We are a toy brand that sells mostly through our own web shop, and we want an interactive plush cat that walks by itself. Our returns come from toys that break in the parcel or in a child's hands, so please design against both.

1. The cat stands on four legs, walks at 20 mm/s or more on a hard floor, and wags its tail.
2. It answers a hand on its head or back with cat sounds and movement, including turning its head from side to side.
3. A child can set the head by hand to look ahead or to either side. It stays there.
4. Children will hold the cat while it runs, shove its legs and twist its head. None of that may need a repair.
5. It meets EN 71-1. Design for 90 N pulling on the head, or on a leg along its length; 70 N on a leg sideways; 30 N on a paw fore and aft; and 110 N squeezing the body.
6. It runs at 6 V from ordinary AA cells (up to 14.5 mm across and 50.5 mm long) and draws no more than 3 W. An adult changes the cells with a screwdriver, and no fastener may come loose in the hand.
7. With its head straight it fits a carton of 340 x 160 x 300 mm inside (length, width, height). It works after a 1 m drop in that carton.
8. It weighs no more than 700 g with cells.
9. It is soft all round. Fingers cannot reach the works, and loose fibres cannot jam them.
10. It runs quietly enough for a child's lap.
11. We expect to sell 100,000 a year. Made, tested and packed, it should cost us no more than 12 euros.

# The design

**What the brief asks of the drive**

At 700 g the cat weighs 6.9 N. If all its paws scrape at a friction of 0.5, they resist with 3.4 N. With the leg levers chosen below, a paw moves at most 25 mm per radian of the crank, so the crank needs 3.4 N x 0.025 m = 0.085 N m. The head needs about 0.04 N m. Hands load the cat far more than walking does.

**One motor for walking and looking**

1. *One reversible motor.* A second motor for the head would let the cat look round while it walks. It would also add a reduction and a motor bridge for a load of 0.04 N m. The 12 euro aim decides for one size 130 motor: forward walks, backward turns the head. The cat cannot do both at once.

2. *Reduction.* A belt of 2.5:1 and gears of 10:36, 10:38 and 10:40 give 137:1. At 7,400 rpm and 1.5 mN m, with 65% efficiency, the crank turns at 54 rpm with 1.5 x 137 x 0.65 = 134 mN m. That covers the 85. A gear on the motor shaft would be more compact, but it would mesh at full motor speed; the rubber belt is there to keep that stage quiet.

3. *Choosing the motion.* The last gear runs free on the crank and has one-way ramps on both faces. A light spring holds a coupling against each face. One coupling drives the legs and the other the neck cam. A pawl keeps the neck cam still during walking.

**Legs that walk without knees**

4. *One eccentric a side.* A servo in each leg would need four motors. A second crank at the hips would need a drive of its own along the body. Instead each eccentric, with 4 mm throw, works a fork 18 mm from the shoulder and a link to a 16 mm lever at the hip. The front legs swing through asin(4/18) = 12.8 degrees each way, and the hind legs through asin(4/16) = 14.5. With 88 mm from pivot to floor, the paws stroke 39 and 44 mm.

5. *Gait.* Left and right are half a turn apart. Front paws tread on their heels and hind paws on their toes, which loads the diagonal pair that is swinging back. I estimate 30 mm gained a turn, or 27 mm/s.

6. *Tail.* A fork on the left hip coupler wags it about 20 degrees each way, without a drive of its own. It curls over the back, because a straight tail of the same 138 mm would make the cat about 360 mm long, and the carton takes 340.

**Hands that hold, shove and twist**

7. *Held while running.* A ramp clutch on the last pinion slips at about 0.3 N m at the crank. The controller also stops the motor after 0.5 s at its limit of 0.5 A from the cells.

8. *Shoved legs.* At dead centre a push on a paw puts no torque on the crank, so the clutch cannot help. A 50 N shove would put 50 x 0.088 = 4.4 N m on the shoulder, and I estimate that the linkage bears 3.8. So each leg core sits in its coupler with three sprung teeth that let go at about 0.55 N m, or 6 N at the paw. The child then clicks the leg back.

9. *Twisted head.* The head turns on the neck shaft, and a sprung ring clicks at 0 and 48 degrees each way. It lets go at about 0.18 N m. The motor swings the head asin(3.5/9.4) = 22 degrees about the chosen place, so it reaches 70 degrees; a stop at 72 protects the leads.

**A hard middle inside a soft cat**

10. *Shells.* Two ABS halves with 1.8 mm walls carry the leg, neck and tail bearings. A gearbox inside them helps to keep fibres off the teeth.

11. *Cells.* Four AA cells lie between the legs, with their axes 67 mm over the floor, to balance the large head. In a 100 g impact their 96 g press on the door with 94 N, so the 2 mm door has 3 mm ribs. It hooks in with two tabs, and a clip keeps its screw captive.

12. *Cover.* Plush 2.5 mm thick covers the body. Plush carried straight from leg to flank would resist every step, so 0.5 mm stretch knit closes those gaps.

13. *Wiring.* The supply leads run through clips on the right flank, clear of the linkage. Four leads pass behind the neck shaft with a bow of slack, to two sockets in the head's deck. On the board each kind of lead has its own type of plug, and only the leads of the two switches share a type. The two plugs in the head are alike, so the colours of their leads tell them apart.

**Making 100,000 a year**

- Shells, gearbox, battery box, door, head carrier and skull: moulded ABS. Straight-sided openings in the side walls of shells and gearbox lean 3 degrees, so the mould's core can reach through them without slides.
- Gears and linkage: moulded acetal and PA6, paired at each gear mesh and where links and forks run on the eccentrics. Metal gears would not serve the cost aim.
- Leg cores: moulded polycarbonate. Tail core: moulded TPU. Touch caps: moulded TPE.
- Crank shaft: 3 mm square C45 steel, sawn and zinc plated.
- Springs: coiled stainless wire. Battery contacts: stamped spring steel, nickel plated.
- Plush panels: stretched over forms and trimmed. Soles, gussets and face patches: die-cut.
- Bought: motor, belt, switches, speaker, plugs, pins, washers and clips. One 2.6 x 8 tapping screw serves 21 places; only the door has another.

**Assembly and service**

1. Load the right gearbox half with pins, neck parts, couplings, gears and the motor with its belt. Close it with three screws and press on the eccentrics.
2. Lay the tail core and the right leg couplers in the right shell. Screw in the gearbox. Add the left hip coupler with its link, the microswitch that tells the controller where the legs are, and the left shoulder coupler; both couplers stand on the gearbox's posts.
3. Add the battery box and board, plug in the leads, and close the shell with four screws.
4. Fit cells and door, and try the bare mechanism before any sewing.
5. Draw on the torso skin, then fit and cover the legs and tail.
6. Fit the head carrier, detent ring and skull. Cover and stuff the head.

Cells and main switch are reached through the belly slit. Any deeper repair means unpicking seams.

**Check against the brief**

1. Walking: 27 mm/s estimated against 20; to be tested, also on carpet. The tail wags.
2. Response: two touch switches, a speaker and the head drive serve it, but never looking and walking together. The controller and speech chip aren't on the model's board yet and must be added; touch through the plush is to be tested.
3. Head set by hand: missed. It clicks into three places, but nothing senses where the neck cam stops, so the head can stand up to 22 degrees off each of them. A second microswitch must show the controller when the neck link is at mid-stroke, to stop the motor there and, while the cat is switched on, to bring the link back after a twist by hand, since the pawl holds the neck cam one way only; run-on and return are to be tested. The release torque is to be tested.
4. Rough handling: clutch and detents cover held, shoved and twisted; release torques to be tested. Past 72 degrees the head's stop takes the whole twist; its 2.4 mm ribs must be worked out.
5. EN 71-1:
   - Leg sideways: about 35 MPa in the core (70 N x 68 mm / 136 mm³). ABS bears about 40, only 1.1 times that, and a snapped core could cut a child. So the core is moulded in polycarbonate: about 60 MPa, or 1.7 times the stress, at a higher price. This is still the thinnest margin worked out for these pulls, before the notch at the spigot's sharp root, which must be rounded; to be tested.
   - Paw fore and aft: the detent should give way at about 6 N, well before 30; to be tested.
   - Head: 90 N puts about 2 MPa on the neck screw's thread (90 / (π x 2.6 x 5)). The head rises until its spring is solid; to be tested.
   - Leg lengthwise and body squeeze: to be tested.
   - Seams, small parts and loudness: to be tested.
6. Supply: 6 V met (4 x 1.5 V). Largest cells: met, with 4 x 14.5 = 58 mm in a bay 59.2 wide, and 50.5 in the 51.3 between its ribs. Running power is estimated at 0.45 A x 6 V = 2.7 W; to be tested. Left to itself, the motor would draw 1.4 A at each start, or 8.4 W against the 3 W. So the controller chops the motor's voltage to keep the cells within 3 W / 6 V = 0.5 A, and stops it after 0.5 s at that limit; starts on carpet are to be tested. Captive screw: met, as its 4.5 mm clip cannot pass the door's 2.7 mm hole.
7. Carton: met, at about 300 x 130 x 245 mm with the head straight, in 340 x 160 x 300. Drop: to be tested.
8. Mass: about 555 g estimated; to be weighed.
9. Soft all round: not shown, as the torso has 2.5 mm plush over hard shells without padding; to be tested, and padded if it feels hard. Closed to fingers: met; under the cover the shells' widest gap is the 4.5 mm slot for the head's leads. Fibres: the gears have a gearbox of their own, but the leg linkage has only the shells round it; to be tested.
10. Noise: to be tested.
11. Cost: not costed; parts, sewing, tests and packing must be priced against the 12 euros before release. One motor, moulded gears, one leg core for all four legs and one common screw serve it. Sewing round a finished mechanism works against it.

**Next**

1. Round the root of the leg cores' spigots, then pull-test the cores. This holds up release.
2. Find room for the neck's switch beside the neck link, a way for its leads out of the gearbox, and a plug on the board that cannot be taken for another. The model that follows has none of these yet. This holds up release.
3. Add the controller and speech chip to the board, work out the ribs of the head's stop, and price the cat. These hold up release too.

design.py (build123d, millimetres) builds the pieces and their assembly, and ends with product, the parts list, where each made piece names the folder of its shop programs. Its other words: bodies: what moves as one, the first standing still; joins: how the copies of a body hold; joints: a tree, each at 0 in the pose drawn; holds_by: the pair that keeps a setting, or hand, or load; stops: copies that meet at the end of a range; loops: pins that close a linkage; couples: gears, screws, belts and cables; followers: pushed along until they touch; springs: their two ends; cables: drawn only; order: each copy with the way it comes from, and how far; show: about six seconds of the product at work; along: threaded on before the wire is fixed; pushed: stays until it is moved on; slings: cloth or cord fast to two bodies; bends: pressed aside as the other moves; yearly: how many are made in a year; spec: the ratings, loads, sizes and flows of such a product; drives: what moves each axis. Part 1 of 4:

FILE: design.py
"""Interactive plush kitten: one reversible motor walks it and wags its tail, or turns its head."""
import functools
import math

from build123d import *


def sin(degrees):
    return math.sin(math.radians(degrees))


def cos(degrees):
    return math.cos(math.radians(degrees))


def toward(point, length, degrees):
    """The point that lies a length from another, at an angle."""
    return point[0] + length * cos(degrees), point[1] + length * sin(degrees)


def bearing(a, b):
    return math.degrees(math.atan2(b[1] - a[1], b[0] - a[0]))


# ---------------------------------------------------------------- axes; pairs are (x, z) in the side view
PIVOT_Z = 88
SHOULDER = (-37, PIVOT_Z)
HIP = (62, PIVOT_Z)
SEAM_Y = 39.5  # middle plane of a leg, and flank of the torso
THROW = 4  # of the leg eccentrics
FORK_REACH = 18  # shoulder to crank
HIP_LEVER = 16
LINK_SLOPE = math.degrees(math.asin(HIP_LEVER / (HIP[0] - SHOULDER[0])))
FORK_SWING = math.degrees(math.atan(THROW / FORK_REACH))
CRANK = toward(SHOULDER, FORK_REACH, LINK_SLOPE)
HIP_PIN = toward(HIP, HIP_LEVER, 90 + LINK_SLOPE)
THROWS = [toward(CRANK, way * THROW, 90 + LINK_SLOPE) for way in (1, -1)]  # left and right, half a turn apart
NECK_TILT = 20  # the neck leans forward
NECK_AHEAD = 14  # of the crank
NECK_HIGH = 60  # crank to the top of the collar
HEAD_YAW = 48
WAG_TILT = 30  # the tail's axis leans back and points at the hips
TAIL_KNEE = 40  # along that axis to where the tail bends back
TAIL_TILT = 44  # of the hem at the tail's root
TAIL_SAG = 20  # the tail leaves its hem leaning back
TAIL_STALK = 5  # from the bend to the hem
TAIL_ROOT = toward(toward(HIP, TAIL_KNEE, 90 - WAG_TILT), TAIL_STALK, 90 - TAIL_TILT - TAIL_SAG)


def by_neck(back, up):
    """A point of the side view, measured from the crank across and along the neck."""
    return toward(toward(CRANK, back, NECK_TILT), up, 90 + NECK_TILT)


NECK_TOP = by_neck(-NECK_AHEAD, NECK_HIGH)
NECK = Pos(NECK_TOP[0], 0, NECK_TOP[1]) * Rot(0, -NECK_TILT, 0)  # z along the neck, 0 at the top of the collar
HEAD = NECK * Rot(0, 0, 180 + HEAD_YAW)  # x toward the face
TAIL = Pos(TAIL_ROOT[0], 0, TAIL_ROOT[1]) * Rot(0, TAIL_TILT, 0)  # z square to the hem at the tail's root

# ---------------------------------------------------------------- plush
PILE = 2.5  # backing and pile of the plush; the pile is drawn smooth
SOLE = 1.5
# Gussets of stretch knit shut the legs and the tail and are sewn to the torso's hems; the hems of neck and head are tied on
GUSSET = 0.5
GUSSET_FOOT = 44  # over the floor: a leg's gusset laps its inner panel
FURROW = (2, 0.6)  # of a seam in the pile: radius, depth
# A soft body is a list of rows: (place along it, from and to one way across, from and to the other way, fullness: 2 is an ellipse)
TORSO = [(-87, -5, 5, 90, 101, 2.2), (-85.5, -15, 15, 78, 112, 2.3), (-81, -25, 25, 66, 121, 2.5), (-72, -33.5, 33.5, 55, 128, 2.8),
         (-58, -38.5, 38.5, 48, 135, 3.1), (-40, -39.5, 39.5, 46, 139, 3.3), (-15, -39.5, 39.5, 45, 140, 3.4), (12, -40, 40, 45, 140, 3.4),
         (35, -39.5, 39.5, 45, 140, 3.4), (54, -39.5, 39.5, 46, 139, 3.3), (69, -38.5, 38.5, 48, 135, 3.1), (81, -34.5, 34.5, 53, 128, 2.9),
         (89, -27, 27, 61, 118, 2.7), (93.5, -16, 16, 72, 106, 2.4), (95, -5, 5, 83, 94, 2.2)]
FRONT_PAW = [(0, -16, 8, -10, 10, 2.2), (2.5, -24, 13, -16, 16, 2.2), (6.5, -30.5, 17.5, -20.5, 20.5, 2.2), (13, -35, 20, -22.5, 22.5, 2.2), (21, -35, 21.5, -23, 23, 2.2),
             (30, -32.5, 22, -22.5, 22.5, 2.2)]
FRONT_OUTER = FRONT_PAW + [(45, -29, 23, -22, 22, 2.2), (60, -27, 24, -21, 21, 2.2), (78, -25, 24, -20, 24, 2.2), (95, -23, 23, -17.5, 28, 2.2),
                           (108, -21, 22, -12.5, 32, 2.2), (118, -19, 21, -5, 37, 2.2), (126, -17, 20, 4, 42, 2.2)]
FRONT_INNER = FRONT_PAW + [(40, -30, 22.5, -21.5, 20.5, 2.2), (48, -29, 23.5, -23, 15.5, 2.2), (55, -30, 25.5, -27, 8.5, 2.3), (63, -33, 30, -31, 3.5, 2.4), (76, -34, 32, -36, -1.5, 2.4)]
HIND_PAW = [(0, -13, 11, -12.5, 12.5, 2.1), (2.5, -20, 18, -19, 19, 2.1), (6, -24.5, 22.5, -22.5, 22.5, 2.1), (11, -27, 25.5, -24.5, 24.5, 2.1), (18, -27, 26, -24.5, 24.5, 2.1),
            (29, -22.5, 25, -22.5, 22.5, 2.1)]
HIND_OUTER = HIND_PAW + [(44, -20.5, 24, -21, 21, 2.2), (58, -19.5, 23, -20.5, 20.5, 2.2), (74, -21, 22, -19.5, 22, 2.2), (90, -23, 20, -17, 26, 2.2),
                         (102, -24, 17, -12, 31, 2.2), (112, -25, 14, -4.5, 37, 2.2), (120, -25, 11, 4, 42, 2.2)]
HIND_INNER = HIND_PAW + [(40, -21, 24, -21, 20, 2.2), (48, -20, 24, -22.5, 15.5, 2.2), (55, -21, 25, -26, 8.5, 2.3), (63, -24, 27.5, -30, 3.5, 2.4), (76, -27, 28, -35, -1.5, 2.4)]
PAW_TOP = 32
FRONT_SOLE = (-8.5, 39, 28)  # middle behind the pivot, length, width
HIND_SOLE = (-1.5, 37, 33)
# Front paws tread on their heels and hind paws on their toes, so many degrees behind the pivot. That puts the weight on the diagonal pair
# which is swinging back, and the kitten gains about 30 mm for each turn of the crank
FRONT_TREAD = 5
HIND_TREAD = -8
PARK = 90  # the crank stops so far past its home, where the front paws stand side by side under the head
HIND_RISE = 1  # the hind paws lift the rump as they swing back, so their legs are so much shorter
SKULL = [(-5, -23, 22, -21, 21, 2), (0, -28.5, 30.5, -29.5, 29.5, 2), (7, -30, 48, -41, 41, 2.1), (17, -30, 60, -50, 50, 2.2), (30, -27, 68, -56, 56, 2.2),
         (45, -23, 73, -58, 58, 2.2), (60, -17, 76, -56, 56, 2.2), (74, -9, 75, -50, 50, 2.2), (86, 2, 68, -39.5, 39.5, 2.2), (95, 19, 54, -21, 21, 2.1), (97, 31, 42, -5, 5, 2)]
HEAD_SEAM = 14  # between the face and the back of the head
# Seams on a soft body run from one (place along it, angle round it) to another
FLANK_SEAM = ((-30, 214), (55, 218))  # between side and belly
BROW_SEAM = ((40, 13), (92, 40))  # each side of the forehead
CHIN_SEAM = ((1.5, 180), (18, 180))
# Places on a soft body: (height, angle round it, depth under its fur)
MUZZLE_AT = (20, 0, 6)
EYE_AT = (42, 36, 2.2)
BROW_AT = (65, 36, 0.4)
EAR_AT = (82, 111, 4.5)
EAR_TURN = 25  # the ears' hollows look outward
MUZZLE = [(-6, -20, 20, -26, 26, 2.2), (0, -21, 21, -27, 27, 2.2), (7, -20, 20, -25.5, 25.5, 2.2), (14, -15, 17, -21, 21, 2.2), (19, -7, 12, -12, 12, 2.1), (20.5, 0, 6, -3, 3, 2)]
NOSE_AT = (18, 0, 0.9)
NOSE = (14, 9, 2)  # width, height, thickness
MOUTH = [(6.5, 0), (2, 0), (0.5, 4), (0, 9), (0.5, 14), (2, 17.5), (4.5, 19)]  # down from the nose and out to one corner
THREAD = 0.9
PATCH = 0.5
# Layers of an eye: (width, height, shift outward, shift up)
EYE_LINER = (27, 20, 0, 0)
EYE_WHITE = (23.5, 18, 0.8, 0)
IRIS = (22.5, 18, -1.2, -0.2)
PUPIL = (16.5, 14, -1.4, -0.5)
BIG_GLINT = (5.5, 4.5, -0.5, 5)
SMALL_GLINT = (3, 3, -1.5, -0.5)
LASHES = (22, 36, 50)  # degrees up from the outer corner
LASH = (4.5, 1.8)  # length, width at the root
BROW = (17, 4.5, 1)
EAR = [(-6, -25, 25, -25, 27, 2), (0, -24, 24, -26, 25, 2), (10, -21.5, 21.5, -27, 19, 2), (20, -17.5, 17.5, -27, 11.5, 2), (27.5, -13.5, 13.5, -26, 4, 2),
       (32.5, -9.5, 9.5, -23.5, -2.5, 2), (35.2, -5.3, 5.3, -20, -9, 2), (36, -2, 2, -16.8, -12.8, 2)]
EAR_THICK = 5  # two layers of plush
EAR_FRONT = -2
LINING = 1
COLLAR = (28, 9, 3)  # inner radius, width, thickness
COLLAR_TURN = 359  # its ends meet at the nape
LEG_HEM = (10.7, 41)  # inner radius of the skin round a leg's bearing, and how far out it reaches
TAIL_HEM = (7.5, 2, 0.5)  # inner radius, how far it reaches into the tail, radius of its fold
SLIT = (-30, 58, 2, 51)  # belly slit, long enough to bare the switch and the door with its screw: from, to, gap, top of its hems
TAPE = 3
LABEL = (38, 16, 40, 0.5, 20)  # place, width, length, thickness, lean
FUR = 0.6  # backing of the long-pile fur; its pile is drawn as locks
TAIL_ROWS = [(run, -r, r, -r, r, 2) for run, r in ((0, 16), (12, 21), (32, 23), (65, 22.5), (96, 21), (116, 16.5), (130, 10), (138, 3.5))]
TAIL_SEAM = 0.3  # beside the middle plane
TAIL_RISE = 18
TAIL_BEND = 35
TAIL_CURL = 150
TUFT = (18, 50, 10)  # length, lean toward the tip, scatter in degrees
TUFTS = (9, 11)  # rows, and locks in each
STUFFING_GAP = 1.5  # under the plush of head and legs, where their seam allowances lie
PACKED = 0.6  # the head's stuffing presses on the skull

# ---------------------------------------------------------------- mechanism, all of it
# Pieces on crosswise axes are drawn in the side view, with z toward the left flank and z = 0 in the middle plane.
DRAFT = 0.6
SHUT_OFF = 3  # draft of a window in a side wall, where the mould's halves shut on each other
COVE = 0.9  # inside corners between walls: half a wall
ROOT = 0.5  # at the roots of ribs and bosses
LEAD = 0.3  # chamfers that lead pins and spigots in
PLAY = 0.2  # of moulded pieces that run in or on each other
WALL = 1.8
RIB = 1.2
SCREW = (2.6, 2.1, 2.9)  # tapping screws: thread, pilot hole, clearance hole
SCREW_LENGTH = 8
SCREW_GRIP = 9  # depth of a pilot hole
SCREW_BOSS = 5.4
SCREW_WELL = (8.4, 5.6)  # tube that a screw's head sinks into: outside, inside
WASHER = (2.7, 6, 0.5)  # ISO 7089 M2.5
CLUTCH_WASHER = (5.3, 10, 1)  # ISO 7089 M5
SPRING_WASHER = (3.2, 9, 0.8)  # ISO 7093 M3
CLIP = (4, 9, 0.7)  # DIN 6799 4: groove, outside, thickness
# gear train: belt 2.5, then 10:36, 10:38 and 10:40, 137 to 1 in all
MODULE = 0.5
LAST_MODULE = 0.7  # the last stage bears the clutch's torque
PINION = 10
WHEELS = (36, 38, 40)
GEAR_SHIFT = 0.3
BACKLASH = 0.1  # of each gear, in modules
PULLEYS = (3.5, 8.75)  # pitch radii
BELT = 1.2  # 70 long as sold and 78 on its pulleys: it carries 1.3 N, and the clutch slips at 1 N
PIN = (2, 32, 2.1)  # ISO 2338 2x32, and the bores that run on it
PIN_Z = (-16, -16, -13.6)  # where each begins; all three are seated in both halves of the gearbox
PIN_SEAT = 3
LAST_CENTRES = LAST_MODULE * (PINION + WHEELS[2]) / 2 - PLAY / 2  # the load takes up the play of the bores
THIRD = by_neck(LAST_CENTRES, 0)
SECOND = toward(THIRD, MODULE * (PINION + WHEELS[1]) / 2 - PLAY / 2, -35)
FIRST = toward(SECOND, MODULE * (PINION + WHEELS[0]) / 2, 20)
MOTOR = (37, 94)
MOTOR_CAN = (15, 20, 25)  # size 130
MOTOR_FACE = -8
MOTOR_FLAT = 1.6  # across the flat on its shaft
MOTOR_TABS = (2.6, 5.4)  # behind the motor's axis
PULLEY_Z = (-13.4, -9.8)
FIRST_PINION_Z = (-7.6, -3.2)
SECOND_WHEEL_Z = (-6.5, -3.5)
SECOND_PINION_Z = (5, 9.6)
GEAR_HUB = 6.4
LAST_PINION_Z = (-3, 3)
CLUTCH_Z = (4.6, 5.4, 8.4, 13.2, 15.8)  # driving face, wheel, spring, washer, end
CLIP_Z = CLUTCH_Z[3] + CLUTCH_WASHER[2]
CLIP_GROOVE = (CLIP_Z - 0.15, CLIP_Z + CLIP[2])
CLUTCH_TEETH = (12, 4.2, 6.2, 1.5, 0.6)  # number, from and to radius, width at root and tip
CLUTCH_SHANK = 5.3
CLUTCH_SPRING = (0.6, 7.2, 3, 8.5)  # wire, outside, coils, free length: 5 N, so that it slips at 0.3 N m on the crank
SELECTOR_HALF = 2.5
RAMPS = (6, 5.3, 7.2, 2.7, 1)  # number, from and to radius, length, height
COUPLING = (14.4, 2.4)
COUPLING_SPRING = (0.6, 11.8, 3, 7.8)  # 0.5 N: a coupling that overruns drags 3 mN m, and the paws' friction holds 20
HEXAGON = 8.6  # across flats, where the couplings slide
FLANGE_Z = (12, 13.4)  # spring seats on the crank
SQUARE = (3, 52)  # crank shaft, of bright drawn key steel
SLEEVE = 6.8  # at its right end
SLEEVE_LAND = (-12, -4)  # where it fits the shaft
HUB_JOURNAL = 8
NECK_THROW = 3.5
NECK_CAM = 16
GATE_FLUTE = (3, 0.6)  # in the cam's rim, where the gate's mark lies sunk: across, depth
NECK_LINK_Z = (-16.3, -13.7)
RATCHET = (12, 7, 7.7)  # on the neck cam's flange: teeth, root and tip radius
PAWL = (1, 0.6, 4.4)  # thickness of its arm, how far it is bent at rest, width of its foot
PAWL_Z = (-13.3, -11.7)
PAWL_PEGS = [(-17.5, -7.5), (-23, -7.5)]  # from the crank, across and along the neck
NECK_LEVER = (9.4, 5, 19.2, 21.9)  # reach, knob, from and to over the crank
NECK_SHAFT = 10.4
NECK_DISC = 13.4  # under the gearbox's wall, where it takes a pull on the head
NECK_BOSS = 6.8  # radius of its bearings
# The head turns on its shaft, and a sprung ring clicks into its notches. It lets go at 0.18 N m; the head's move takes 0.04, and pawl and link bear 0.5
NECK_JOURNAL = (8.4, 1.2, 8)  # across, from and to over the collar's top
NECK_KEY = (6.8, 5.4, 19)  # the ring slides on it: across, across its flats, end
NECK_RING = (12, 8.4, 10.8)  # across, from, to
NECK_DETENT = (1, 50, 0.6)  # depth, slope of the flanks, width of the tip
NECK_SPRING = (0.9, 9, 4, 14.5)  # 17 N
HEAD_STOP = 72  # each way, before the leads are taut
STOP_LUG = (18.5, 22.5, 2.5)  # on the turret, ahead of the neck's axis: from, to, half its width
STOP_RIB = 2.4
PEG = 4.6  # guides of the neck link
KEEPER = (-12, 12.5)  # post that keeps the link down
PEG_T = LAST_CENTRES
# gearbox; the crank runs at 54 rpm in its walls, on silicone grease
CASE_IN = 17
CASE_WALL = 1.6
CASE_OUT = CASE_IN + CASE_WALL
CASE_TOP = 24  # over the crank, along the neck
CASE = [by_neck(-34, 16), (-47.5, 71), (-13, 71), (-5, 78), (49, 78), (49, 109.5), (0, 111.5), by_neck(10, CASE_TOP), by_neck(-27, CASE_TOP)]
CASE_SCREWS = [by_neck(-29.3, 12.6), (26, 82.6), (26, 105.8)]
CASE_WEBS = (201, -90, 90)  # from each screw's boss to the wall
CASE_SEAT = 16.2  # under the heads of its screws
CASE_SOCKET = 5.05  # in the left half, for the tips of the right half's bosses
CASE_FLOAT = 0.3  # each way: the lower rear boss locates the halves, the front one lies in a slot that points at it, and the third is free
CASE_EARS = [(-57, 81), (46, 115)]
EAR_PLATE = 2
EAR_COLLAR = (8.2, 5.6, 1.5)  # locates an ear on its boss: outside, inside, depth
PILOT = (4.2, 2.3, 31)  # posts that hold the left couplers until the shell is on: across, their pin, its end
HOME_SWITCH = (12.8, 6.5, 5.8)
HOME_AT = (CRANK[0] - 5, 110.4)
HOME_SEAT = CASE_OUT - 0.6  # the switch lies sunk in the wall, clear of the left fork that swings over it
HOME_PEGS = [(HOME_AT[0] + way * 3.25, HOME_AT[1] + 1.5) for way in (1, -1)]
# linkage: it bears 3.8 N m at a leg, with the crank at dead centre
ECCENTRIC = 14
ECCENTRIC_Z = (18.9, 20.3, 27.2)  # flange, cam, end
LINK_Z = (20.5, 24.5)
LINK_RING = 19.8
FORK_Z = (24.8, 27.4)
FORK_BAR = 5
FORK_STROKE = 2 * THROW + 1
HIP_PLATE_Z = (17.3, 20.3)
LINK_PIN = (5, 24.7)
COUPLER_HUB = 20
HUB_CORE = 15
JOURNAL = 17
JOURNAL_END = 41.4
# A leg core turns in its coupler's journal, and a spring holds its teeth in the notches there. It lets go at 0.55 N m, 6 N on the paw; walking takes 0.25
LEG_SOCKET = (13.4, 27.4, 29.4)  # across, and its floor: from, to
LEG_POST = (5.6, 47)  # in the socket, for the spring's washer: across, end
LEG_WELL = (9.5, 31.8)  # in the core, for the spring: across, floor
LEG_POST_ROOM = (6.4, 11.4, 44.5)  # bore round the post, bore round the washer, its floor: the socket alone takes a sideways push on the paw
LEG_DETENT = (1.6, 55, 0.8)  # depth, slope of the flanks, width of the tip
LEG_TEETH = 3
LEG_SPRING = (1.1, 8.4, 8, 23.2)  # 33 N
TAIL_ARM = (18, 3.8, 14.6)  # place on the tail's axis, thickness, length
TAIL_FORK = (4.9, 2.6, 11.4)  # gap, thickness of a prong, where the prongs end: 20 degrees of wag each way
TAIL_JOURNAL = (4.4, 29.4, 38.2)  # between its two collars
TAIL_SPINE = 4
TAIL_CORE_END = 96
BEAD = (11, 3.6, 8)  # ribs of the tail core: across, long, pitch
CORE_Z = (41.5, 51.5)  # leg core
CORE_WALL = 2.2
CORE_TOP = 17.4
CORE_RIBS = (-22, -39, -56)
FOOT = (12, 75.5)  # across, middle below the pivot
FOOT_INWARD = 10
# torso shells
SHELL = (-72, 84, 57, 133)  # front, rear, bottom, top
SHELL_CORNERS = (27, 32)  # below, above
SHELL_HALF = 34.5
SHELL_EDGE = 17
SHELL_DRAFT = 1.5
SHELL_SCREWS = [(-61, 103), (-36, 65), (48, 123), (67, 73)]
SHELL_SPIGOT = 1.2  # the right shell's screw bosses enter the left one's
LEG_BOSS = (21.2, 41.2)
LEG_PAD = (34, 3.4)  # the wall is thicker round a leg's bearing: across, thick
CRADLE = (-29, -23, 1.6, 8)  # ribs that bear on the gearbox from under and over it: place of each, thickness, where they end
LEAD_CLIPS = (6, (92, 106), 2.3)  # keep the supply leads off the linkage: place, heights, gap
TURRET = (24.8, 57, 61)  # radius, top, top of its bearing; over the crank
TIE = (51.9, 54.5, 1.1)  # cable tie in the neck hem: from, to, thickness
TIE_NOTCH = 2.3  # for its lock, each side of the middle
WIRE_SLOT = (9, 13.5, 11)  # behind the neck's axis: from, to, depth in each shell
# battery box; AA cells to IEC LR6, 14.5 x 50.5 at most
BAY = (24, 0, 59.3)  # middle of its rim
BAY_ROOM = (59.2, 55.1, 14.7)
BAY_WALL = 1.6
CELL = (14.3, 50.3)
CELL_PITCH = 14.6
SHELF = 15  # ahead of the bay, for the main switch and the door's screw
BAY_LUGS = (13, 16.5, 3)  # rest on the shells: from and to beside the middle, length
DOOR = 2  # thick; with its ribs it bows 1.5 mm at 26 MPa under the cells' 94 N in a fall
DOOR_RIBS = ((4.5, 17), (-16, 0, 16), 1.4, 3)  # lengthwise beside the middle, crosswise, thickness, height
DOOR_LUG = (6.5, 11)  # radius round the screw, half its width at the door
DOOR_TABS = (2, 12, 3.8, 1.8)  # from and to beside the middle, length, thickness
TAB_NOTCH = DOOR_TABS[3] + 0.6  # room for them to tilt
DOOR_SCREW = (-39, 0)
DOOR_WAIST = (1.9, 4.5)  # of the captive screw M2.5x8: across, length
DOOR_CLIP = (1.9, 4.5, 0.5)  # DIN 6799 1.9, on that waist
INSERT_Z = 2.2
MAIN_SWITCH_AT = (-39, 14)
MAIN_SWITCH = (6, 12, 5)
CONTACT = (0.3, 14.55, 5, 1.7)  # thickness, height, width of a tongue, height of the strip under it
CONTACT_EDGE = 5.5  # from a tongue's middle
CONTACT_BEND = (15, 1.2, 7.2)  # angle, radius, length of the tongue
CONTACT_FREE = 9  # a tongue is bent so many degrees further than it sits, and presses on the shortest cell too
CONTACT_BARB = (0.3, 10, 12.5)  # on both edges, biting into the slot: height, from, to
CONTACT_Y = 27.33
SOLDER_TAB = (2, 3.6)  # at one edge of an end contact: width, length
# board and touch switches
BOARD_AT = (16, 0, 115)
BOARD = (40, 50, 1.6)
BOARD_RIBS = (-16, 16)
BOARD_NOTCH = (1.6, 22)
SOCKETS = {"supply": (-14, 14), "speaker": (-14, 4), "head": (-14, -5), "home": (-14, -14), "motor": (15, -3)}
# Each kind of lead has a socket of its own, and only the two switches share one: width, length, height with its plug, distance between its two leads
SOCKET = (4.5, 5.9, 8, 2)  # JST PH, two ways
SUPPLY_SOCKET = (3.8, 7.5, 8.1, 2.5)  # JST EH, two ways
SPEAKER_SOCKET = (3.5, 6, 5.6, 3)  # JST ZH, three ways, the middle one empty
SWITCH_SOCKET = (3.5, 4.5, 5.6, 1.5)  # JST ZH, two ways
SOCKET_SIZES = {"supply": SUPPLY_SOCKET, "speaker": SPEAKER_SOCKET, "head": SWITCH_SOCKET, "home": SWITCH_SOCKET, "motor": SOCKET}
TACT = (6, 3.6, 3.5, 13, 0.25)  # square, body, stem, height, stroke
TACT_LEGS = [(x, y) for x in (-2.25, 2.25) for y in (-3.25, 3.25)]
TACT_LEG = (0.7, 0.3, 3.5, 1.1)  # width, thickness, length under the body, hole in the board
CAP = (22, 1.6, 6.4, 9, 4)  # across, thick, stem, its length, depth of its socket
CAP_GRIP = 0.3
CAP_GAP = 1.6  # a soft cap squashes by so much and lands on the shell or the skull, with about 30 N on its switch
GUARD = 20  # ring round the head's switch
# head carrier, in the head's frame
DECK = (15, 16.8)
SKIRT = TURRET[0]
SKIRT_END = -3.1  # half a millimetre over the turret, which takes a push on the head before the neck shaft is strained
DECK_RIBS = (28, 135, 180, 225, 332)  # from the hub to the skirt, over the leads
DECK_RIB = 2.1
HUB_WELL = (15.6, 12.4, 5.6)  # round the detent ring: outside, inside, underside
HUB_FOOT = 13.8  # under that well, round the journal
HEAD_TIE = 0.2  # where the cable tie in the head's hem begins
TIE_LUGS = (12, 1.6)  # over it on the skirt: number, width
HEAD_SOCKETS = {"speaker": (3.5, -13), "head": (3.5, 13)}
HEAD_SOCKET = (9.5, 21.5, 0.8, 0.4)  # a pair of wire-to-wire plugs that latches in the deck: from, to, flange, barb
SKULL_X = 19
SKULL_SIZE = (54, 12, 3)  # across, top edge, draft
SKULL_TOP = 72
SKULL_FLANGE = 68
SKULL_SCREWS = [toward((SKULL_X, 0), 30.5, angle) for angle in (60, -60)] + [(SKULL_X - 30.5, 0)]
SPEAKER = (28, 2.4, 13, 5.2)  # across, rim, magnet, height
SPEAKER_AT = (23, 0)
SPEAKER_SCREWS = [toward(SPEAKER_AT, SPEAKER[0] / 2 + 1.6, angle) for angle in (150, -30)]
HEAD_SWITCH_X = 25


# ---------------------------------------------------------------- soft bodies
LOW = (Align.CENTER, Align.CENTER, Align.MIN)
HIGH = (Align.CENTER, Align.CENTER, Align.MAX)


def row_at(rows, share):
    """The row at that share of the way, on a smooth curve through the given ones."""
    steps = [math.hypot(b[0] - a[0], sum(abs(v - u) for u, v in zip(a[1:5], b[1:5])) / 4) for a, b in zip(rows, rows[1:])]
    rates = [[(v - u) / h for u, v in zip(a, b)] for a, b, h in zip(rows, rows[1:], steps)]
    slopes = [[(p * k + q * h) / (h + k) for p, q in zip(a, b)] for a, b, h, k in zip(rates, rates[1:], steps, steps[1:])]
    slopes = [[2 * r - s for r, s in zip(rates[0], slopes[0])], *slopes, [2 * r - s for r, s in zip(rates[-1], slopes[-1])]]
    run, k = share * sum(steps), 0
    while k < len(steps) - 1 and run > steps[k]:
        run, k = run - steps[k], k + 1
    t, h = run / steps[k], steps[k]
    return [(1 + 2 * t) * (1 - t) ** 2 * a + t * (1 - t) ** 2 * h * p + t * t * (3 - 2 * t) * b + t * t * (t - 1) * h * q
            for a, b, p, q in zip(rows[k], rows[k + 1], slopes[k], slopes[k + 1])]


def on_row(row, angle):
    z, x0, x1, y0, y1, n = row
    r = (abs(cos(angle)) ** n + abs(sin(angle)) ** n) ** (-1 / n)
    return Vector((x0 + x1 + (x1 - x0) * r * cos(angle)) / 2, (y0 + y1 + (y1 - y0) * r * sin(angle)) / 2, z)


def under_fur(rows, share, angles, depth):
    """Points a depth under the surface on one ring of a soft body, each with the way out."""
    before, row, after = (row_at(rows, share + step) for step in (-0.002, 0, 0.002))
    ways = [(on_row(row, a + 1) - on_row(row, a - 1)).cross(on_row(after, a) - on_row(before, a)).normalized() for a in angles]
    return [(on_row(row, a) - way * depth, way) for a, way in zip(angles, ways)]


def soft_body(rows, depth=0.0, start=0, rings=26, points=24, lift=None):
    """A smooth solid along z through rows, or the one that lies a depth under its surface. Its loft closes at the angle start; lift raises its points."""
    wires = []
    for i in range(rings):
        ring = [p for p, _ in under_fur(rows, i / (rings - 1), [start + 360 * j / points for j in range(points)], depth)]
        if i in (0, rings - 1):
            ring = [Vector(p.X, p.Y, sum(q.Z for q in ring) / points) for p in ring]
        if lift:
            ring = [p + Vector(0, 0, lift(p)) for p in ring]
        wires.append(Wire([Edge.make_spline(ring, periodic=True, parameters=list(range(points + 1)))]))
    return Solid.make_loft(wires)


def share_at(rows, height):
    return min((k / 400 for k in range(401)), key=lambda s: abs(row_at(rows, s)[0] - height))


def seat(rows, height, angle, depth, hand=1):
    """A place on a soft body: z looks out, x runs toward the last row. hand = -1 is the other side."""
    (point, way), = under_fur(rows, share_at(rows, height), [hand * angle], depth)
    return Location(Plane(point, x_dir=Vector(0, 0, 1) - way * way.Z, z_dir=way))


def furrow(rows, seam, depth, hand=1):
    """What a seam takes from the form that lies a depth under the fur. It runs out at both ends."""
    radius, deep = FURROW
    (first, a), (last, b) = [(share_at(rows, height), hand * angle) for height, angle in seam]
    sinks = [-0.5, 0.6 * deep, *[deep] * 7, 0.6 * deep, -0.5]
    path = Edge.make_spline([under_fur(rows, first + (last - first) * k / 10, [a + (b - a) * k / 10], sink - radius)[0][0] for k, sink in enumerate(sinks)])
    out = under_fur(rows, first, [a], 0)[0][1]
    with BuildPart() as cord:
        with BuildSketch(Plane(path @ 0, x_dir=out - (path % 0) * out.dot(path % 0), z_dir=path % 0)):
            Circle(radius + depth)
        sweep(path=path)
    return cord.part


def ear_seat(hand):
    """The base of an ear: its hollow looks along x."""
    base = Plane(seat(SKULL, *EAR_AT, hand))
    return Location(Plane(base.origin, x_dir=Vector(1, 0, 0) - base.z_dir * base.z_dir.X, z_dir=base.z_dir)) * Rot(0, 0, hand * EAR_TURN)


MUZZLE_SEAT = seat(SKULL, *MUZZLE_AT)
NOSE_SEAT = seat(MUZZLE, *NOSE_AT) * Rot(0, 0, 180)
EYE_SEATS = {hand: seat(SKULL, *EYE_AT, hand) for hand in (1, -1)}


def mirrored(part, about=Plane.XZ):
    with BuildPart() as twin:
        add(part.mirror(about))
    return twin.part


# ---------------------------------------------------------------- torso skin
@functools.cache
def torso_form(depth):
    """The torso a depth under the fur, with the stubs that become its hems. z runs along the neck."""
    with BuildPart() as form:
        add(Plane.YZ * soft_body(TORSO, depth, rings=40, points=32))
        add(Plane.YZ * furrow(TORSO, FLANK_SEAM, depth), mode=Mode.SUBTRACT)
        with Locations(NECK * Pos(0, 0, 6)):
            Cylinder(COLLAR[0] - depth, 46, align=HIGH, rotation=(0, 0, 90))
        with Locations(TAIL * along_tail(-18)):
            Cylinder(TAIL_HEM[0] + PILE - depth, 60, align=LOW, rotation=(0, 0, 90))
        fillet(form.edges(Select.LAST).filter_by(GeomType.BSPLINE).filter_by(lambda edge: edge.bounding_box().min.X > HIP[0]), TAIL_HEM[2] + depth)
        with Locations(*[(x, -20, z) for x, z in (SHOULDER, HIP)]):
            Cylinder(LEG_HEM[0] + PILE - depth, 30, align=LOW, rotation=(90, 0, 0))
        with BuildSketch(Plane.XY.offset(SLIT[3] + depth)) as slit:
            with Locations(((SLIT[0] + SLIT[1]) / 2, 0)):
                SlotCenterToCenter(SLIT[1] - SLIT[0], SLIT[2] + 2 * depth)
        groove = extrude(slit.sketch, amount=-20, mode=Mode.PRIVATE)
        add(groove.solid().fillet(SLIT[2] / 4 + depth, groove.edges().group_by(Axis.Z)[-1]), mode=Mode.SUBTRACT)
        lips = [edge for edge in form.edges(Select.LAST) if all(abs((edge @ t).Z - TORSO[7][3] - depth) < 2.2 for t in (0, 1))]
        fillet(lips, PILE + 0.3 - depth)
    return form.part.moved(NECK.inverse())


@functools.cache
def make_torso_skin_left():
    with BuildPart() as skin:
        add(torso_form(0))
        add(torso_form(PILE), mode=Mode.SUBTRACT)
        with Locations(((NECK.inverse() * TAIL * along_tail(TAIL_HEM[1])).position.X, 0, 0)):
            Box(300, LEG_HEM[1], 200, align=Align.MAX, mode=Mode.INTERSECT)
    return skin.part


def make_torso_skin_right():
    return mirrored(make_torso_skin_left())


def flat(sketch, thickness):
    """A piece cut from cloth."""
    with BuildPart() as piece:
        extrude(sketch, amount=thickness)
    return piece.part


def oval(length, width):
    with BuildSketch() as outline:
        Ellipse(length / 2, width / 2)
    return outline.sketch


def strip(length, width, corner=1.0):
    with BuildSketch() as outline:
        RectangleRounded(length, width, corner)
    return outline.sketch


def make_label():
    return flat(strip(LABEL[1], LABEL[2]), LABEL[3])


def make_belly_closure():
    return flat(strip(SLIT[1] - SLIT[0] - 2, TAPE), SLIT[2])


def make_collar():
    with BuildPart() as collar:
        with BuildSketch(Plane.XZ):
            with Locations((COLLAR[0], 0)):
                Rectangle(COLLAR[2], COLLAR[1], align=(Align.MIN, Align.MAX))
        revolve(axis=Axis.Z, revolution_arc=COLLAR_TURN)
    return collar.part


# ---------------------------------------------------------------- leg sleeves, drawn for the left side about the pivot, with y = 0 in the seam
def over_foot(tread):
    """The place beside the pivot that lies over the core's foot."""
    return Pos(FOOT[1] * sin(tread), 0, HIND_RISE if tread < 0 else 0)


def leg_form(rows, tread, depth, inner=False):
    """A leg a depth under the fur. The paw is round underneath, and rocks on the floor."""
    behind, _, rise = over_foot(tread).position
    to_sole = lambda p: (rise + behind * (behind / 2 - p.X) / PIVOT_Z) * max(1 - p.Z / PAW_TOP, 0) ** 2
    with BuildPart() as form:
        add(soft_body(rows, depth, start=-90 if inner else 90, rings=28 if inner else 36, lift=to_sole).moved(Pos(0, 0, -PIVOT_Z)))
        with Locations(over_foot(tread)):
            Cylinder(PIVOT_Z - SOLE - depth, 120, rotation=(90, 0, 0), mode=Mode.INTERSECT)
    return form.part


def leg_panel(rows, tread, inner):
    with BuildPart() as half:
        add(leg_form(rows, tread, 0, inner))
        add(leg_form(rows, tread, PILE, inner), mode=Mode.SUBTRACT)
        split(bisect_by=Plane.XZ, keep=Keep.BOTTOM if inner else Keep.TOP)
    return half.part


@functools.cache
def make_front_outer_panel_left():
    return leg_panel(FRONT_OUTER, FRONT_TREAD, inner=False)


@functools.cache
def make_front_inner_panel_left():
    return leg_panel(FRONT_INNER, FRONT_TREAD, inner=True)


@functools.cache
def make_hind_outer_panel_left():
    return leg_panel(HIND_OUTER, HIND_TREAD, inner=False)


@functools.cache
def make_hind_inner_panel_left():
    return leg_panel(HIND_INNER, HIND_TREAD, inner=True)


def make_front_outer_panel_right():
    return mirrored(make_front_outer_panel_left())


def make_front_inner_panel_right():
    return mirrored(make_front_inner_panel_left())


def make_hind_outer_panel_right():
    return mirrored(make_hind_outer_panel_left())


def make_hind_inner_panel_right():
    return mirrored(make_hind_inner_panel_left())


def leg_gusset(rows, tread):
    """Shuts a sleeve toward the flank. It is sewn into the outer panel, on to the inner one, and round the torso's hem. The right leg takes it turned over."""
    plane = Plane.XZ.offset(GUSSET)
    rim = plane.to_local_coords(section(leg_form(rows, tread, PILE), plane))
    with BuildSketch() as outline:
        add(rim)
        split(bisect_by=Plane.XZ.offset(PIVOT_Z - GUSSET_FOOT), keep=Keep.BOTTOM)
        Circle(LEG_HEM[0] + PILE, mode=Mode.SUBTRACT)
    return flat(outline.sketch, GUSSET)


def make_front_gusset():
    return leg_gusset(FRONT_OUTER, FRONT_TREAD)


def make_hind_gusset():
    return leg_gusset(HIND_OUTER, HIND_TREAD)


def sole(length, width):
    with BuildPart() as velour:
        with BuildSketch(Plane.XZ):
            Circle(PIVOT_Z)
            Circle(PIVOT_Z - SOLE, mode=Mode.SUBTRACT)
        extrude(amount=width, both=True)
        extrude(oval(length, width), amount=-PIVOT_Z - 1, mode=Mode.INTERSECT)
    return velour.part


def sole_place(middle, tread):
    return over_foot(tread) * Rot(0, math.degrees(math.asin((over_foot(tread).position.X - middle) / PIVOT_Z)), 0)


def make_front_sole():
    return sole(*FRONT_SOLE[1:])


def make_hind_sole():
    return sole(*HIND_SOLE[1:])


# ---------------------------------------------------------------- head
@functools.cache
def head_form(depth, front=True):
    """The head a depth under the fur; the face is flat where muzzle and eyes are sewn on."""
    with BuildPart() as form:
        add(soft_body(SKULL, depth, start=180 * front, points=32))
        for place in (MUZZLE_SEAT, *EYE_SEATS.values()) if front else ():
            split(bisect_by=Plane(place).offset(-depth), keep=Keep.BOTTOM)
        for hand in (1, -1) if front else ():
            add(furrow(SKULL, BROW_SEAM, depth, hand), mode=Mode.SUBTRACT)
    return form.part


def head_panel(front):
    with BuildPart() as panel:
        add(head_form(0, front))
        add(head_form(PILE, front), mode=Mode.SUBTRACT)
        split(bisect_by=Plane.YZ.offset(HEAD_SEAM), keep=Keep.TOP if front else Keep.BOTTOM)
        split(bisect_by=Plane.XY)
    return panel.part


def make_face_panel():
    return head_panel(True)


def make_head_back_panel():
    return head_panel(False)


@functools.cache
def muzzle_form(depth):
    with BuildPart() as form:
        add(soft_body(MUZZLE, depth, rings=14))
        add(furrow(MUZZLE, CHIN_SEAM, depth), mode=Mode.SUBTRACT)
        split(bisect_by=Plane(NOSE_SEAT).offset(-depth), keep=Keep.BOTTOM)
    return form.part


def make_muzzle():
    with BuildPart() as muzzle:
        add(muzzle_form(0))
        add(muzzle_form(PILE), mode=Mode.SUBTRACT)
        split(bisect_by=Plane.XY)
    return muzzle.part


def make_nose():
    width, height, thickness = NOSE
    with BuildSketch() as outline:
        Polygon((-0.7 * height, 0), (height / 2, -0.72 * width), (height / 2, 0.72 * width), align=None)
        fillet(outline.vertices(), height / 4)
    return flat(outline.sketch, thickness)


def make_mouth():
    """Stitched on to the muzzle, which is also its frame."""
    on_fur = lambda x, y: max((p for p, _ in muzzle_form(0).find_intersection_points(Axis((x, y, 0), (0, 0, 1)))), key=lambda p: p.Z)
    points = [on_fur(x, y) for x, y in MOUTH]
    with BuildPart() as mouth:
        for run in (points[:2], points[1:], [Vector(p.X, -p.Y, p.Z) for p in points[1:]]):
            path = Edge.make_spline(run)
            with BuildSketch(Plane(path @ 0, z_dir=path % 0)):
                Circle(THREAD / 2)
            sweep(path=path)
        with Locations(points[1]):
            Sphere(0.7 * THREAD)
    return mouth.part


def ear_form(depth):
    return soft_body(EAR, depth, rings=14)


def ear_layer(depth, thickness):
    with BuildPart() as ear:
        add(ear_form(depth))
        add(ear_form(depth + thickness), mode=Mode.SUBTRACT)
        split(bisect_by=Plane.XY.offset(depth / 2))
        split(bisect_by=Plane.YZ.offset(EAR_FRONT), keep=Keep.BOTTOM)
    return ear.part


@functools.cache
def make_ear_left():
    return ear_layer(0, EAR_THICK)


@functools.cache
def make_ear_lining_left():
    return ear_layer(EAR_THICK, LINING)


def make_ear_right():
    return mirrored(make_ear_left())


def make_ear_lining_right():
    return mirrored(make_ear_lining_left())


def make_eye_liner():
    """x runs outward, y up; the other eye takes it turned over."""
    with BuildSketch() as outline:
        add(oval(*EYE_LINER[:2]))
        for angle in LASHES:
            root = ((EYE_LINER[0] / 2 - 1) * cos(angle), (EYE_LINER[1] / 2 - 1) * sin(angle))
            with Locations(Pos(*root) * Rot(0, 0, angle - 70)):
                Trapezoid(LASH[1], LASH[0] + 1, 84, align=(Align.CENTER, Align.MIN))
    return flat(outline.sketch, PATCH)


def make_eye_white():
    return flat(oval(*EYE_WHITE[:2]), PATCH)


def make_iris():
    return flat(oval(*IRIS[:2]), PATCH)


def make_pupil():
    return flat(oval(*PUPIL[:2]), PATCH)


def make_big_glint():
    return flat(oval(*BIG_GLINT[:2]), PATCH)


def make_small_glint():
    return flat(oval(*SMALL_GLINT[:2]), PATCH)


def make_brow():
    length, height, thickness = BROW
    with BuildSketch() as outline:
        with BuildLine():
            ThreePointArc((-length / 2, 0), (-1, height), (length / 2, 0.6))
            Line((length / 2, 0.6), (length / 2, 0))
            ThreePointArc((length / 2, 0), (0, 1), (2 - length / 2, -0.6))
            Line((2 - length / 2, -0.6), (-length / 2, 0))
        make_face()
    return flat(outline.sketch, thickness)


def on_face(place, hand, layer=0, sizes=(0, 0, 0, 0), thickness=PATCH):
    """Where a patch lies on a seat of the head."""
    return HEAD * place * Rot(0, 0, -90) * Pos(hand * sizes[2], sizes[3], (layer + (hand < 0)) * thickness) * Rot(0, 180 * (hand < 0), 0)


# ---------------------------------------------------------------- tail
def along_tail(run):
    """The place on the tail's middle line so far from its root: it rises straight, then curls. z runs toward the tip."""
    curl = min(max(run - TAIL_RISE, 0) / TAIL_BEND, math.radians(TAIL_CURL))
    return Rot(0, TAIL_SAG, 0) * Pos(-TAIL_BEND, 0, TAIL_RISE) * Rot(0, -math.degrees(curl), 0) * Pos(TAIL_BEND, 0, run - TAIL_RISE - curl * TAIL_BEND)


def across_tail(run):
    """A section of the tail; near the root it turns into the plane of the hem."""
    return along_tail(run) * Rot(0, -TAIL_SAG * max(1 - run / (2 * TAIL_RISE), 0) ** 2, 0)


@functools.cache
def tail_section(share):
    """The plane, the radius and the taper of the tail's backing."""
    before, row, after = (row_at(TAIL_ROWS, share + step) for step in (-0.002, 0, 0.002))
    return Plane(across_tail(row[0])), row[2], math.degrees(math.atan2(before[2] - after[2], after[0] - before[0])) * min(6 * share, 1)


def on_tail(share, turn, depth, lift=0.0, ahead=0.0, aside=0.0):
    """A point a depth under the backing, lifted along the lie of the fur, which leans toward the tip."""
    plane, radius, taper = tail_section(share)
    lean = TUFT[1] * (0.63 + 0.37 * cos(turn)) * min(6 * share, 1, 9 * (1 - share))
    out, along = toward(toward((radius, 0), lift - depth / cos(lean), taper + lean), ahead, taper + lean + 90)
    x, y = toward(toward((0, 0), out, turn), aside, turn + 90)
    return plane.origin + plane.x_dir * x + plane.y_dir * y + plane.z_dir * along


def tuft(row, column, depth):
    """One lock of fur: a patch of the backing whose middle is drawn out. Rows are staggered; locks are short inside the curl and at the tip."""
    rows, columns = TUFTS
    turn_at = lambda i, j: 360 * (column + j / 6 + (row + i / 6) / 2) / columns
    size = (tail_section((row + 0.5) / rows)[1] / TAIL_ROWS[2][2]) ** 1.8 * (0.61 + 0.39 * cos(turn_at(3, 3)))
    length = TUFT[0] * size * (1 + 0.2 * sin(137 * row + 71 * column))
    stray = sin(TUFT[2] * sin(83 * row + 151 * column))
    net = [[] for _ in range(7)]
    for i in range(7):
        for j in range(7):
            lift = (0, 0, 0.75, 4)[min(i, j, 6 - i, 6 - j)] * length
            pinch = 2.7 * depth * math.sqrt(size) if lift else 0
            net[i].append(on_tail((row + i / 6) / rows, turn_at(i, j), depth, lift, pinch * (3 - i), pinch * (3 - j) + lift * stray))
    return Face.make_bezier_surface(net)


@functools.cache
def tail_surface(depth):
    """The tufted surface a depth under the fur, shut at the tip, and the ring where it is open."""
    tufts = Shell([tuft(row, column, depth) for row in range(TUFTS[0]) for column in range(TUFTS[1])])
    ends = [(on_tail(share, 0, depth), tail_section(share)[0].z_dir) for share in (0, 1)]
    lies_in = lambda edge, point, normal: all(abs((edge @ t - point).dot(normal)) < 1e-4 for t in (0, 1))
    root, tip = (Wire([edge for edge in tufts.edges() if lies_in(edge, *end)]) for end in ends)
    return [*tufts.faces(), Face(tip)], root


def tail_panel(keep):
    """The tail is two panels, sewn together along its middle plane."""
    (outside, hem), (inside, opening) = tail_surface(0), tail_surface(FUR)
    with BuildPart() as fur:
        add(Solid(Shell([*outside, Face(hem, [opening]), *inside])).fix(), clean=False)
        split(bisect_by=Plane.XZ.offset(TAIL_SEAM), keep=keep)
    return fur.part


def make_tail_fur_left():
    return tail_panel(Keep.TOP)


def make_tail_fur_right():
    return tail_panel(Keep.BOTTOM)


def make_tail_gusset():
    """Shuts the tail's root. It is sewn to the fur's rim and round the torso's hem, which passes it aslant."""
    hem = TAIL_HEM[0] + PILE
    with BuildSketch() as outline:
        Circle(TAIL_ROWS[0][2])
        Ellipse((hem + GUSSET * sin(TAIL_SAG)) / cos(TAIL_SAG), hem, mode=Mode.SUBTRACT)
    return flat(outline.sketch, GUSSET)


# ---------------------------------------------------------------- stuffing
def tail_rod(radius, start, end):
    """A round rod along the tail's middle line, from its straight root into the curl."""
    with BuildPart() as rod:
        with BuildSketch(Plane(along_tail(TAIL_RISE) * Rot(0, 0, 90))) as section:
            Circle(radius)
        extrude(section.sketch, amount=start - TAIL_RISE)
        centre = (along_tail(TAIL_RISE) * Pos(-TAIL_BEND, 0, 0)).position
        revolve(section.sketch, Axis(centre, (0, -1, 0)), math.degrees((end - TAIL_RISE) / TAIL_BEND))
    return rod.part


def make_tail_stuffing():
    rows = [row_at(TAIL_ROWS, k / 16) for k in range(1, 15)]
    with BuildPart() as stuffing:
        add(Solid.make_loft([Wire.make_circle(row[2] - FUR - PLAY, Plane(across_tail(row[0]))) for row in rows]))
        add(tail_rod(BEAD[0] / 2, 0, TAIL_CORE_END + 2), mode=Mode.SUBTRACT)
    return stuffing.part


def leg_stuffing(rows, tread):
    """It fills the paw, and the outer panel above it."""
    with BuildPart() as stuffing:
        add(leg_form(rows, tread, PILE + STUFFING_GAP))
        with Locations((0, -1, PAW_TOP - PIVOT_Z)):
            Box(100, 60, 120, align=(Align.CENTER, Align.MIN, Align.MIN), mode=Mode.SUBTRACT)
        extrude(Plane.XZ.offset(CORE_Z[0] - SEAM_Y) * turned_about_z(shank_outline(), tread), amount=CORE_Z[1] - CORE_Z[0], mode=Mode.SUBTRACT)
        extrude(Plane.XZ.offset(CORE_Z[0] - FOOT_INWARD - SEAM_Y) * turned_about_z(foot_outline(), tread), amount=FOOT_INWARD, mode=Mode.SUBTRACT)
        with Locations(Plane.XZ):
            Cylinder(LEG_HEM[0] + PILE + PLAY, CORE_Z[0] - SEAM_Y, align=LOW, mode=Mode.SUBTRACT)
    return stuffing.part


@functools.cache
def make_front_stuffing_left():
    return leg_stuffing(FRONT_OUTER, FRONT_TREAD)


@functools.cache
def make_hind_stuffing_left():
    return leg_stuffing(HIND_OUTER, HIND_TREAD)


def make_front_stuffing_right():
    return mirrored(make_front_stuffing_left())


def make_hind_stuffing_right():
    return mirrored(make_hind_stuffing_left())


def make_head_stuffing():
    with BuildPart() as stuffing:
        add(head_form(PILE + STUFFING_GAP))
        split(bisect_by=Plane.XY.offset(DECK[1] + WALL + 2.5))
        add(skull_body(PACKED), mode=Mode.SUBTRACT)
        post((HEAD_SWITCH_X, 0), CAP[0] + 2, SKULL_TOP - 12, 120, 0, Mode.SUBTRACT)
    return stuffing.part


def make_muzzle_stuffing():
    with BuildPart() as stuffing:
        add(muzzle_form(PILE + PLAY))
        split(bisect_by=Plane.XY)
    return stuffing.part


# ---------------------------------------------------------------- features of mouldings
def post(at, d, z0, z1, draft=DRAFT, mode=Mode.ADD, lead=0.0):
    """A round boss or hole, d across at z0, that narrows toward z1. lead: a chamfer at the boss's tip, or at the hole's mouth."""
    height = abs(z1 - z0)
    radius = lambda h: d / 2 - h * math.tan(math.radians(draft))
    flank = [(radius(0), 0), (radius(height), height)]
    if lead and mode == Mode.ADD:
        flank[1:] = [(radius(height - lead), height - lead), (radius(height) - lead, height)]
    elif lead:
        flank[:1] = [(radius(0) + lead, 0), (radius(lead), lead)]
    turned([(0, 0), *flank, (0, height)], Plane((*at, z0), x_dir=(1, 0, 0), z_dir=(0, z0 - z1, 0)), mode)


def pad(sketch, z0, z1, draft=DRAFT, mode=Mode.ADD):
    """A boss or pocket with the sketch's outline at z0, that narrows toward z1."""
    for face in sketch.faces():
        face = face.moved(Pos(0, 0, z0))
        extrude(face if face.normal_at().Z * (z1 - z0) > 0 else -face, amount=abs(z1 - z0), taper=draft, mode=mode)


def patch(x0, x1, y0, y1, corner=0.0, place=Location()):
    with BuildSketch() as outline:
        with Locations(place * Pos((x0 + x1) / 2, (y0 + y1) / 2)):
            RectangleRounded(abs(x1 - x0), abs(y1 - y0), corner) if corner else Rectangle(abs(x1 - x0), abs(y1 - y0))
    return outline.sketch


def square(size, angle=0, corner=0.0):
    return patch(-size / 2, size / 2, -size / 2, size / 2, corner, Rot(0, 0, angle))


def hexagon(across):
    with BuildSketch() as outline:
        RegularPolygon(across / 2, 6, major_radius=False)
    return outline.sketch


def lobes(a, ra, b, rb):
    """Two circles and the straight flanks that join them."""
    way = bearing(a, b)
    flank = math.degrees(math.acos((ra - rb) / math.dist(a, b)))
    with BuildSketch() as outline:
        with BuildLine():
            rear = ThreePointArc(toward(a, ra, way + flank), toward(a, -ra, way), toward(a, ra, way - flank))
            front = ThreePointArc(toward(b, rb, way - flank), toward(b, rb, way), toward(b, rb, way + flank))
            Line(rear @ 1, front @ 0)
            Line(front @ 1, rear @ 0)
        make_face()
    return outline.sketch

def turned(profile, plane=Plane.XZ, mode=Mode.ADD):
    """A body of revolution through (radius, height) points, about the plane's y axis."""
    section = Face(Wire.make_polygon([plane.from_local_coords((r, h)) for r, h in profile]))
    revolve(section, Axis(plane.origin, plane.y_dir), mode=mode)


def half_bore(radius, start, end, plane):
    """The steel for a bore that lies in the parting; it ends in a cone, on which the mould's halves shut."""
    turned([(0, start), (radius, start), (radius, end), (0, end + radius / 2)], plane)


def round_roots(builder, z, radius=ROOT):
    """Rounds the corners that the last feature makes with the face at z."""
    fillet(builder.edges(Select.LAST).filter_by(lambda edge: all(abs((edge @ t).Z - z) < 0.001 for t in (0, 0.5, 1))), radius)


def rooted_pad(sketch, z0, z1):
    """A rib on the face at z0, rounded at its root; its foot lies sunk in that face."""
    with BuildPart() as rib:
        pad(offset(sketch, ROOT + PLAY, mode=Mode.PRIVATE), z0, z0 + math.copysign(PLAY, z0 - z1), 0)
        pad(sketch, z0, z1)
        round_roots(rib, z0)
    add(rib.part)


def rooted_post(at, d, z0, z1, lead=0.0):
    """The same for a round boss."""
    with BuildPart() as boss:
        post(at, d + 2 * (ROOT + PLAY), z0, z0 + math.copysign(PLAY, z0 - z1), 0)
        post(at, d, z0, z1, lead=lead)
        round_roots(boss, z0)
    add(boss.part)


def edges_round(builder, plane, radius):
    """The edges that run round the plane's y axis, at that radius."""
    axis = plane.y_dir
    off_axis = lambda point: (point - plane.origin).cross(axis).length
    return builder.edges().filter_by(GeomType.LINE, reverse=True).filter_by(lambda edge: all(abs(off_axis(edge @ t) - radius) < 0.05 for t in (0, 0.3, 1)))


def upright(at):
    """The plane for a body of revolution whose axis runs along z."""
    return Plane((*at, 0), x_dir=(1, 0, 0), z_dir=(0, -1, 0))


def lying(at, angle):
    """The plane for a body of revolution whose axis lies in the middle plane."""
    return Plane((*at, 0), x_dir=(sin(angle), -cos(angle), 0), z_dir=(0, 0, 1))


def turned_about_z(sketch, angle):
    return sketch.rotate(Axis.Z, angle)


def side(at, angle=0, right=False):
    """Places a piece of the side view; turned over, it serves the right side."""
    return Pos(at[0], 0, at[1]) * Rot(90, 0, 0) * Rot(0, 0, angle) * Rot(180 * right, 0, 0)


O = (0, 0)
NECK_PLANE = lying(by_neck(-NECK_AHEAD, 0), 90 + NECK_TILT)
WAG_PLANE = lying(HIP, 90 - WAG_TILT)
ON_NECK = Pos(*by_neck(-NECK_AHEAD, 0)) * Rot(0, 0, NECK_TILT)


# ---------------------------------------------------------------- gear train
def teeth(module, count):
    """Involute teeth of 20 degrees, one of them on +x. Pinions are shifted out, their wheels in."""
    shift = GEAR_SHIFT if count == PINION else -GEAR_SHIFT
    pitch = module * count / 2
    base, tip, root = pitch * cos(20), pitch + module * (0.9 + shift), pitch - module * (1.2 - shift)
    involute = lambda r: math.tan(a := math.acos(min(base / r, 1))) - a
    half = lambda r: math.degrees((math.pi / 2 + 2 * shift * math.tan(math.radians(20)) - BACKLASH) / count + involute(pitch) - involute(r))
    start = max(base, root)
    flank = (start, start + (tip - start) * 0.4, tip)
    edges = []
    for k in range(count):
        point = lambda r, way, tooth=k: toward(O, r, 360 * tooth / count + way * half(r))
        edges += [Edge.make_three_point_arc(*(point(r, -1) for r in flank)), Edge.make_line(point(tip, -1), point(tip, 1)),
                  Edge.make_three_point_arc(*(point(r, 1) for r in flank[::-1]))]
        gap = [point(start, 1), point(root, 1), point(root, -1, k + 1), point(start, -1, k + 1)]
        edges += [Edge.make_line(a, b) for a, b in zip(gap, gap[1:]) if math.dist(a, b) > 1e-6]
    return Face(Wire(edges))


def meshed(wheel_at, wheel_angle, count, pinion_at):
    """The angle at which a pinion stands in mesh with its wheel."""
    line = bearing(wheel_at, pinion_at)
    return line + 180 + 180 / PINION - (wheel_angle - line) * count / PINION


THIRD_ANGLE = meshed(CRANK, LINK_SLOPE, WHEELS[2], THIRD)
SECOND_ANGLE = meshed(THIRD, THIRD_ANGLE, WHEELS[1], SECOND)
FIRST_ANGLE = meshed(SECOND, SECOND_ANGLE, WHEELS[0], FIRST)


def pulley(radius):
    """A V groove of 60 degrees for the round belt."""
    z0, z1 = PULLEY_Z
    middle, rim, floor = (z0 + z1) / 2, radius + 0.5, radius - 0.75
    width = lambda r: (r - radius + BELT) * math.tan(math.radians(30))
    turned([(0, z0), (rim, z0), (rim, middle - width(rim)), (floor, middle - width(floor)), (floor, middle + width(floor)), (rim, middle + width(rim)), (rim, z1), (0, z1)])


def shaft_flat(play=0.0):
    with BuildSketch() as outline:
        Circle(PIN[0] / 2 + play)
        add(patch(MOTOR_FLAT - PIN[0] / 2 + play, PIN[0], -PIN[0], PIN[0]), mode=Mode.SUBTRACT)
    return outline.sketch


def make_motor_pulley():
    with BuildPart() as part:
        pulley(PULLEYS[0])
        pad(shaft_flat(-0.01), *PULLEY_Z, 0, Mode.SUBTRACT)  # the flat carries the torque; its step and a boss of the gearbox keep the pulley on
    return part.part


def make_pulley_gear():
    with BuildPart() as part:
        pulley(PULLEYS[1])
        post(O, GEAR_HUB, PULLEY_Z[1], FIRST_PINION_Z[0])
        pad(teeth(MODULE, PINION), *FIRST_PINION_Z, 0)
        post(O, PIN[2], PULLEY_Z[0], FIRST_PINION_Z[1], 0, Mode.SUBTRACT, LEAD)
    return part.part


def make_belt():
    path = lobes(FIRST, PULLEYS[1], MOTOR, PULLEYS[0]).wire().moved(Pos(0, 0, sum(PULLEY_Z) / 2))
    with BuildPart() as belt:
        with BuildSketch(Plane(path @ 0, z_dir=path % 0)):
            Circle(BELT / 2)
        sweep(path=path)
    return belt.part


def make_second_gear():
    with BuildPart() as part:
        pad(teeth(MODULE, WHEELS[0]), *SECOND_WHEEL_Z, 0)
        post(O, GEAR_HUB + 0.3, SECOND_WHEEL_Z[1], SECOND_PINION_Z[0])
        pad(teeth(MODULE, PINION), *SECOND_PINION_Z, 0)
        post(O, PIN[2], SECOND_WHEEL_Z[0], SECOND_PINION_Z[1], 0, Mode.SUBTRACT, LEAD)
    return part.part


def face_teeth(profile, count, inner, outer, phase=0, mode=Mode.ADD):
    """Radial teeth on a face, from their (sideways, z) profile."""
    tooth = Solid.extrude(Face(Wire.make_polygon([(inner, y, z) for y, z in profile])), (outer - inner, 0, 0))
    add([tooth.rotate(Axis.Z, 360 * (k + phase) / count) for k in range(count)], mode=mode)


def detents(sizes, z, count, inner, outer, angle=0, mode=Mode.ADD):
    """V teeth that point down from the face at z, or the notches that they sit in."""
    depth, slope, tip = sizes
    half = lambda h: tip / 2 + h * cos(slope) / sin(slope)
    face_teeth([(-half(depth + PLAY), z + PLAY), (half(depth + PLAY), z + PLAY), (half(0), z - depth), (-half(0), z - depth)], count, inner, outer, angle * count / 360, mode)


def clutch_teeth(root, tip, phase):
    count, inner, outer, wide, narrow = CLUTCH_TEETH
    face_teeth([(-wide / 2, root), (wide / 2, root), (narrow / 2, tip), (-narrow / 2, tip)], count, inner, outer, phase)


def make_clutch_pinion():
    with BuildPart() as part:
        pad(teeth(LAST_MODULE, PINION), *LAST_PINION_Z, 0)
        post(O, 2 * CLUTCH_TEETH[2] + 0.6, LAST_PINION_Z[1], CLUTCH_Z[0], 0)
        clutch_teeth(CLUTCH_Z[0], CLUTCH_Z[1], 0)
        post(O, CLUTCH_SHANK, CLUTCH_Z[0], CLUTCH_Z[4], lead=LEAD)
        turned([(r, z) for r, zs in ((CLIP[0] / 2, CLIP_GROOVE), (CLUTCH_SHANK, CLIP_GROOVE[::-1])) for z in zs], mode=Mode.SUBTRACT)
        post(O, PIN[2], LAST_PINION_Z[0], CLUTCH_Z[4], 0, Mode.SUBTRACT, LEAD)
    return part.part


def make_clutch_wheel():
    with BuildPart() as part:
        pad(teeth(MODULE, WHEELS[1]), *CLUTCH_Z[1:3], 0)
        clutch_teeth(CLUTCH_Z[1], CLUTCH_Z[0], 0.5)
        post(O, CLUTCH_SHANK + PLAY, *CLUTCH_Z[1:3], 0, Mode.SUBTRACT, LEAD)
    return part.part


def coil(sizes, length):
    with BuildPart() as spring:
        with BuildSketch():
            Circle(sizes[1] / 2)
            Circle(sizes[1] / 2 - sizes[0], mode=Mode.SUBTRACT)
        extrude(amount=length)
    return spring.part


COUPLING_Z = SELECTOR_HALF + RAMPS[4]
COUPLING_BACK = COUPLING_Z + COUPLING[1]
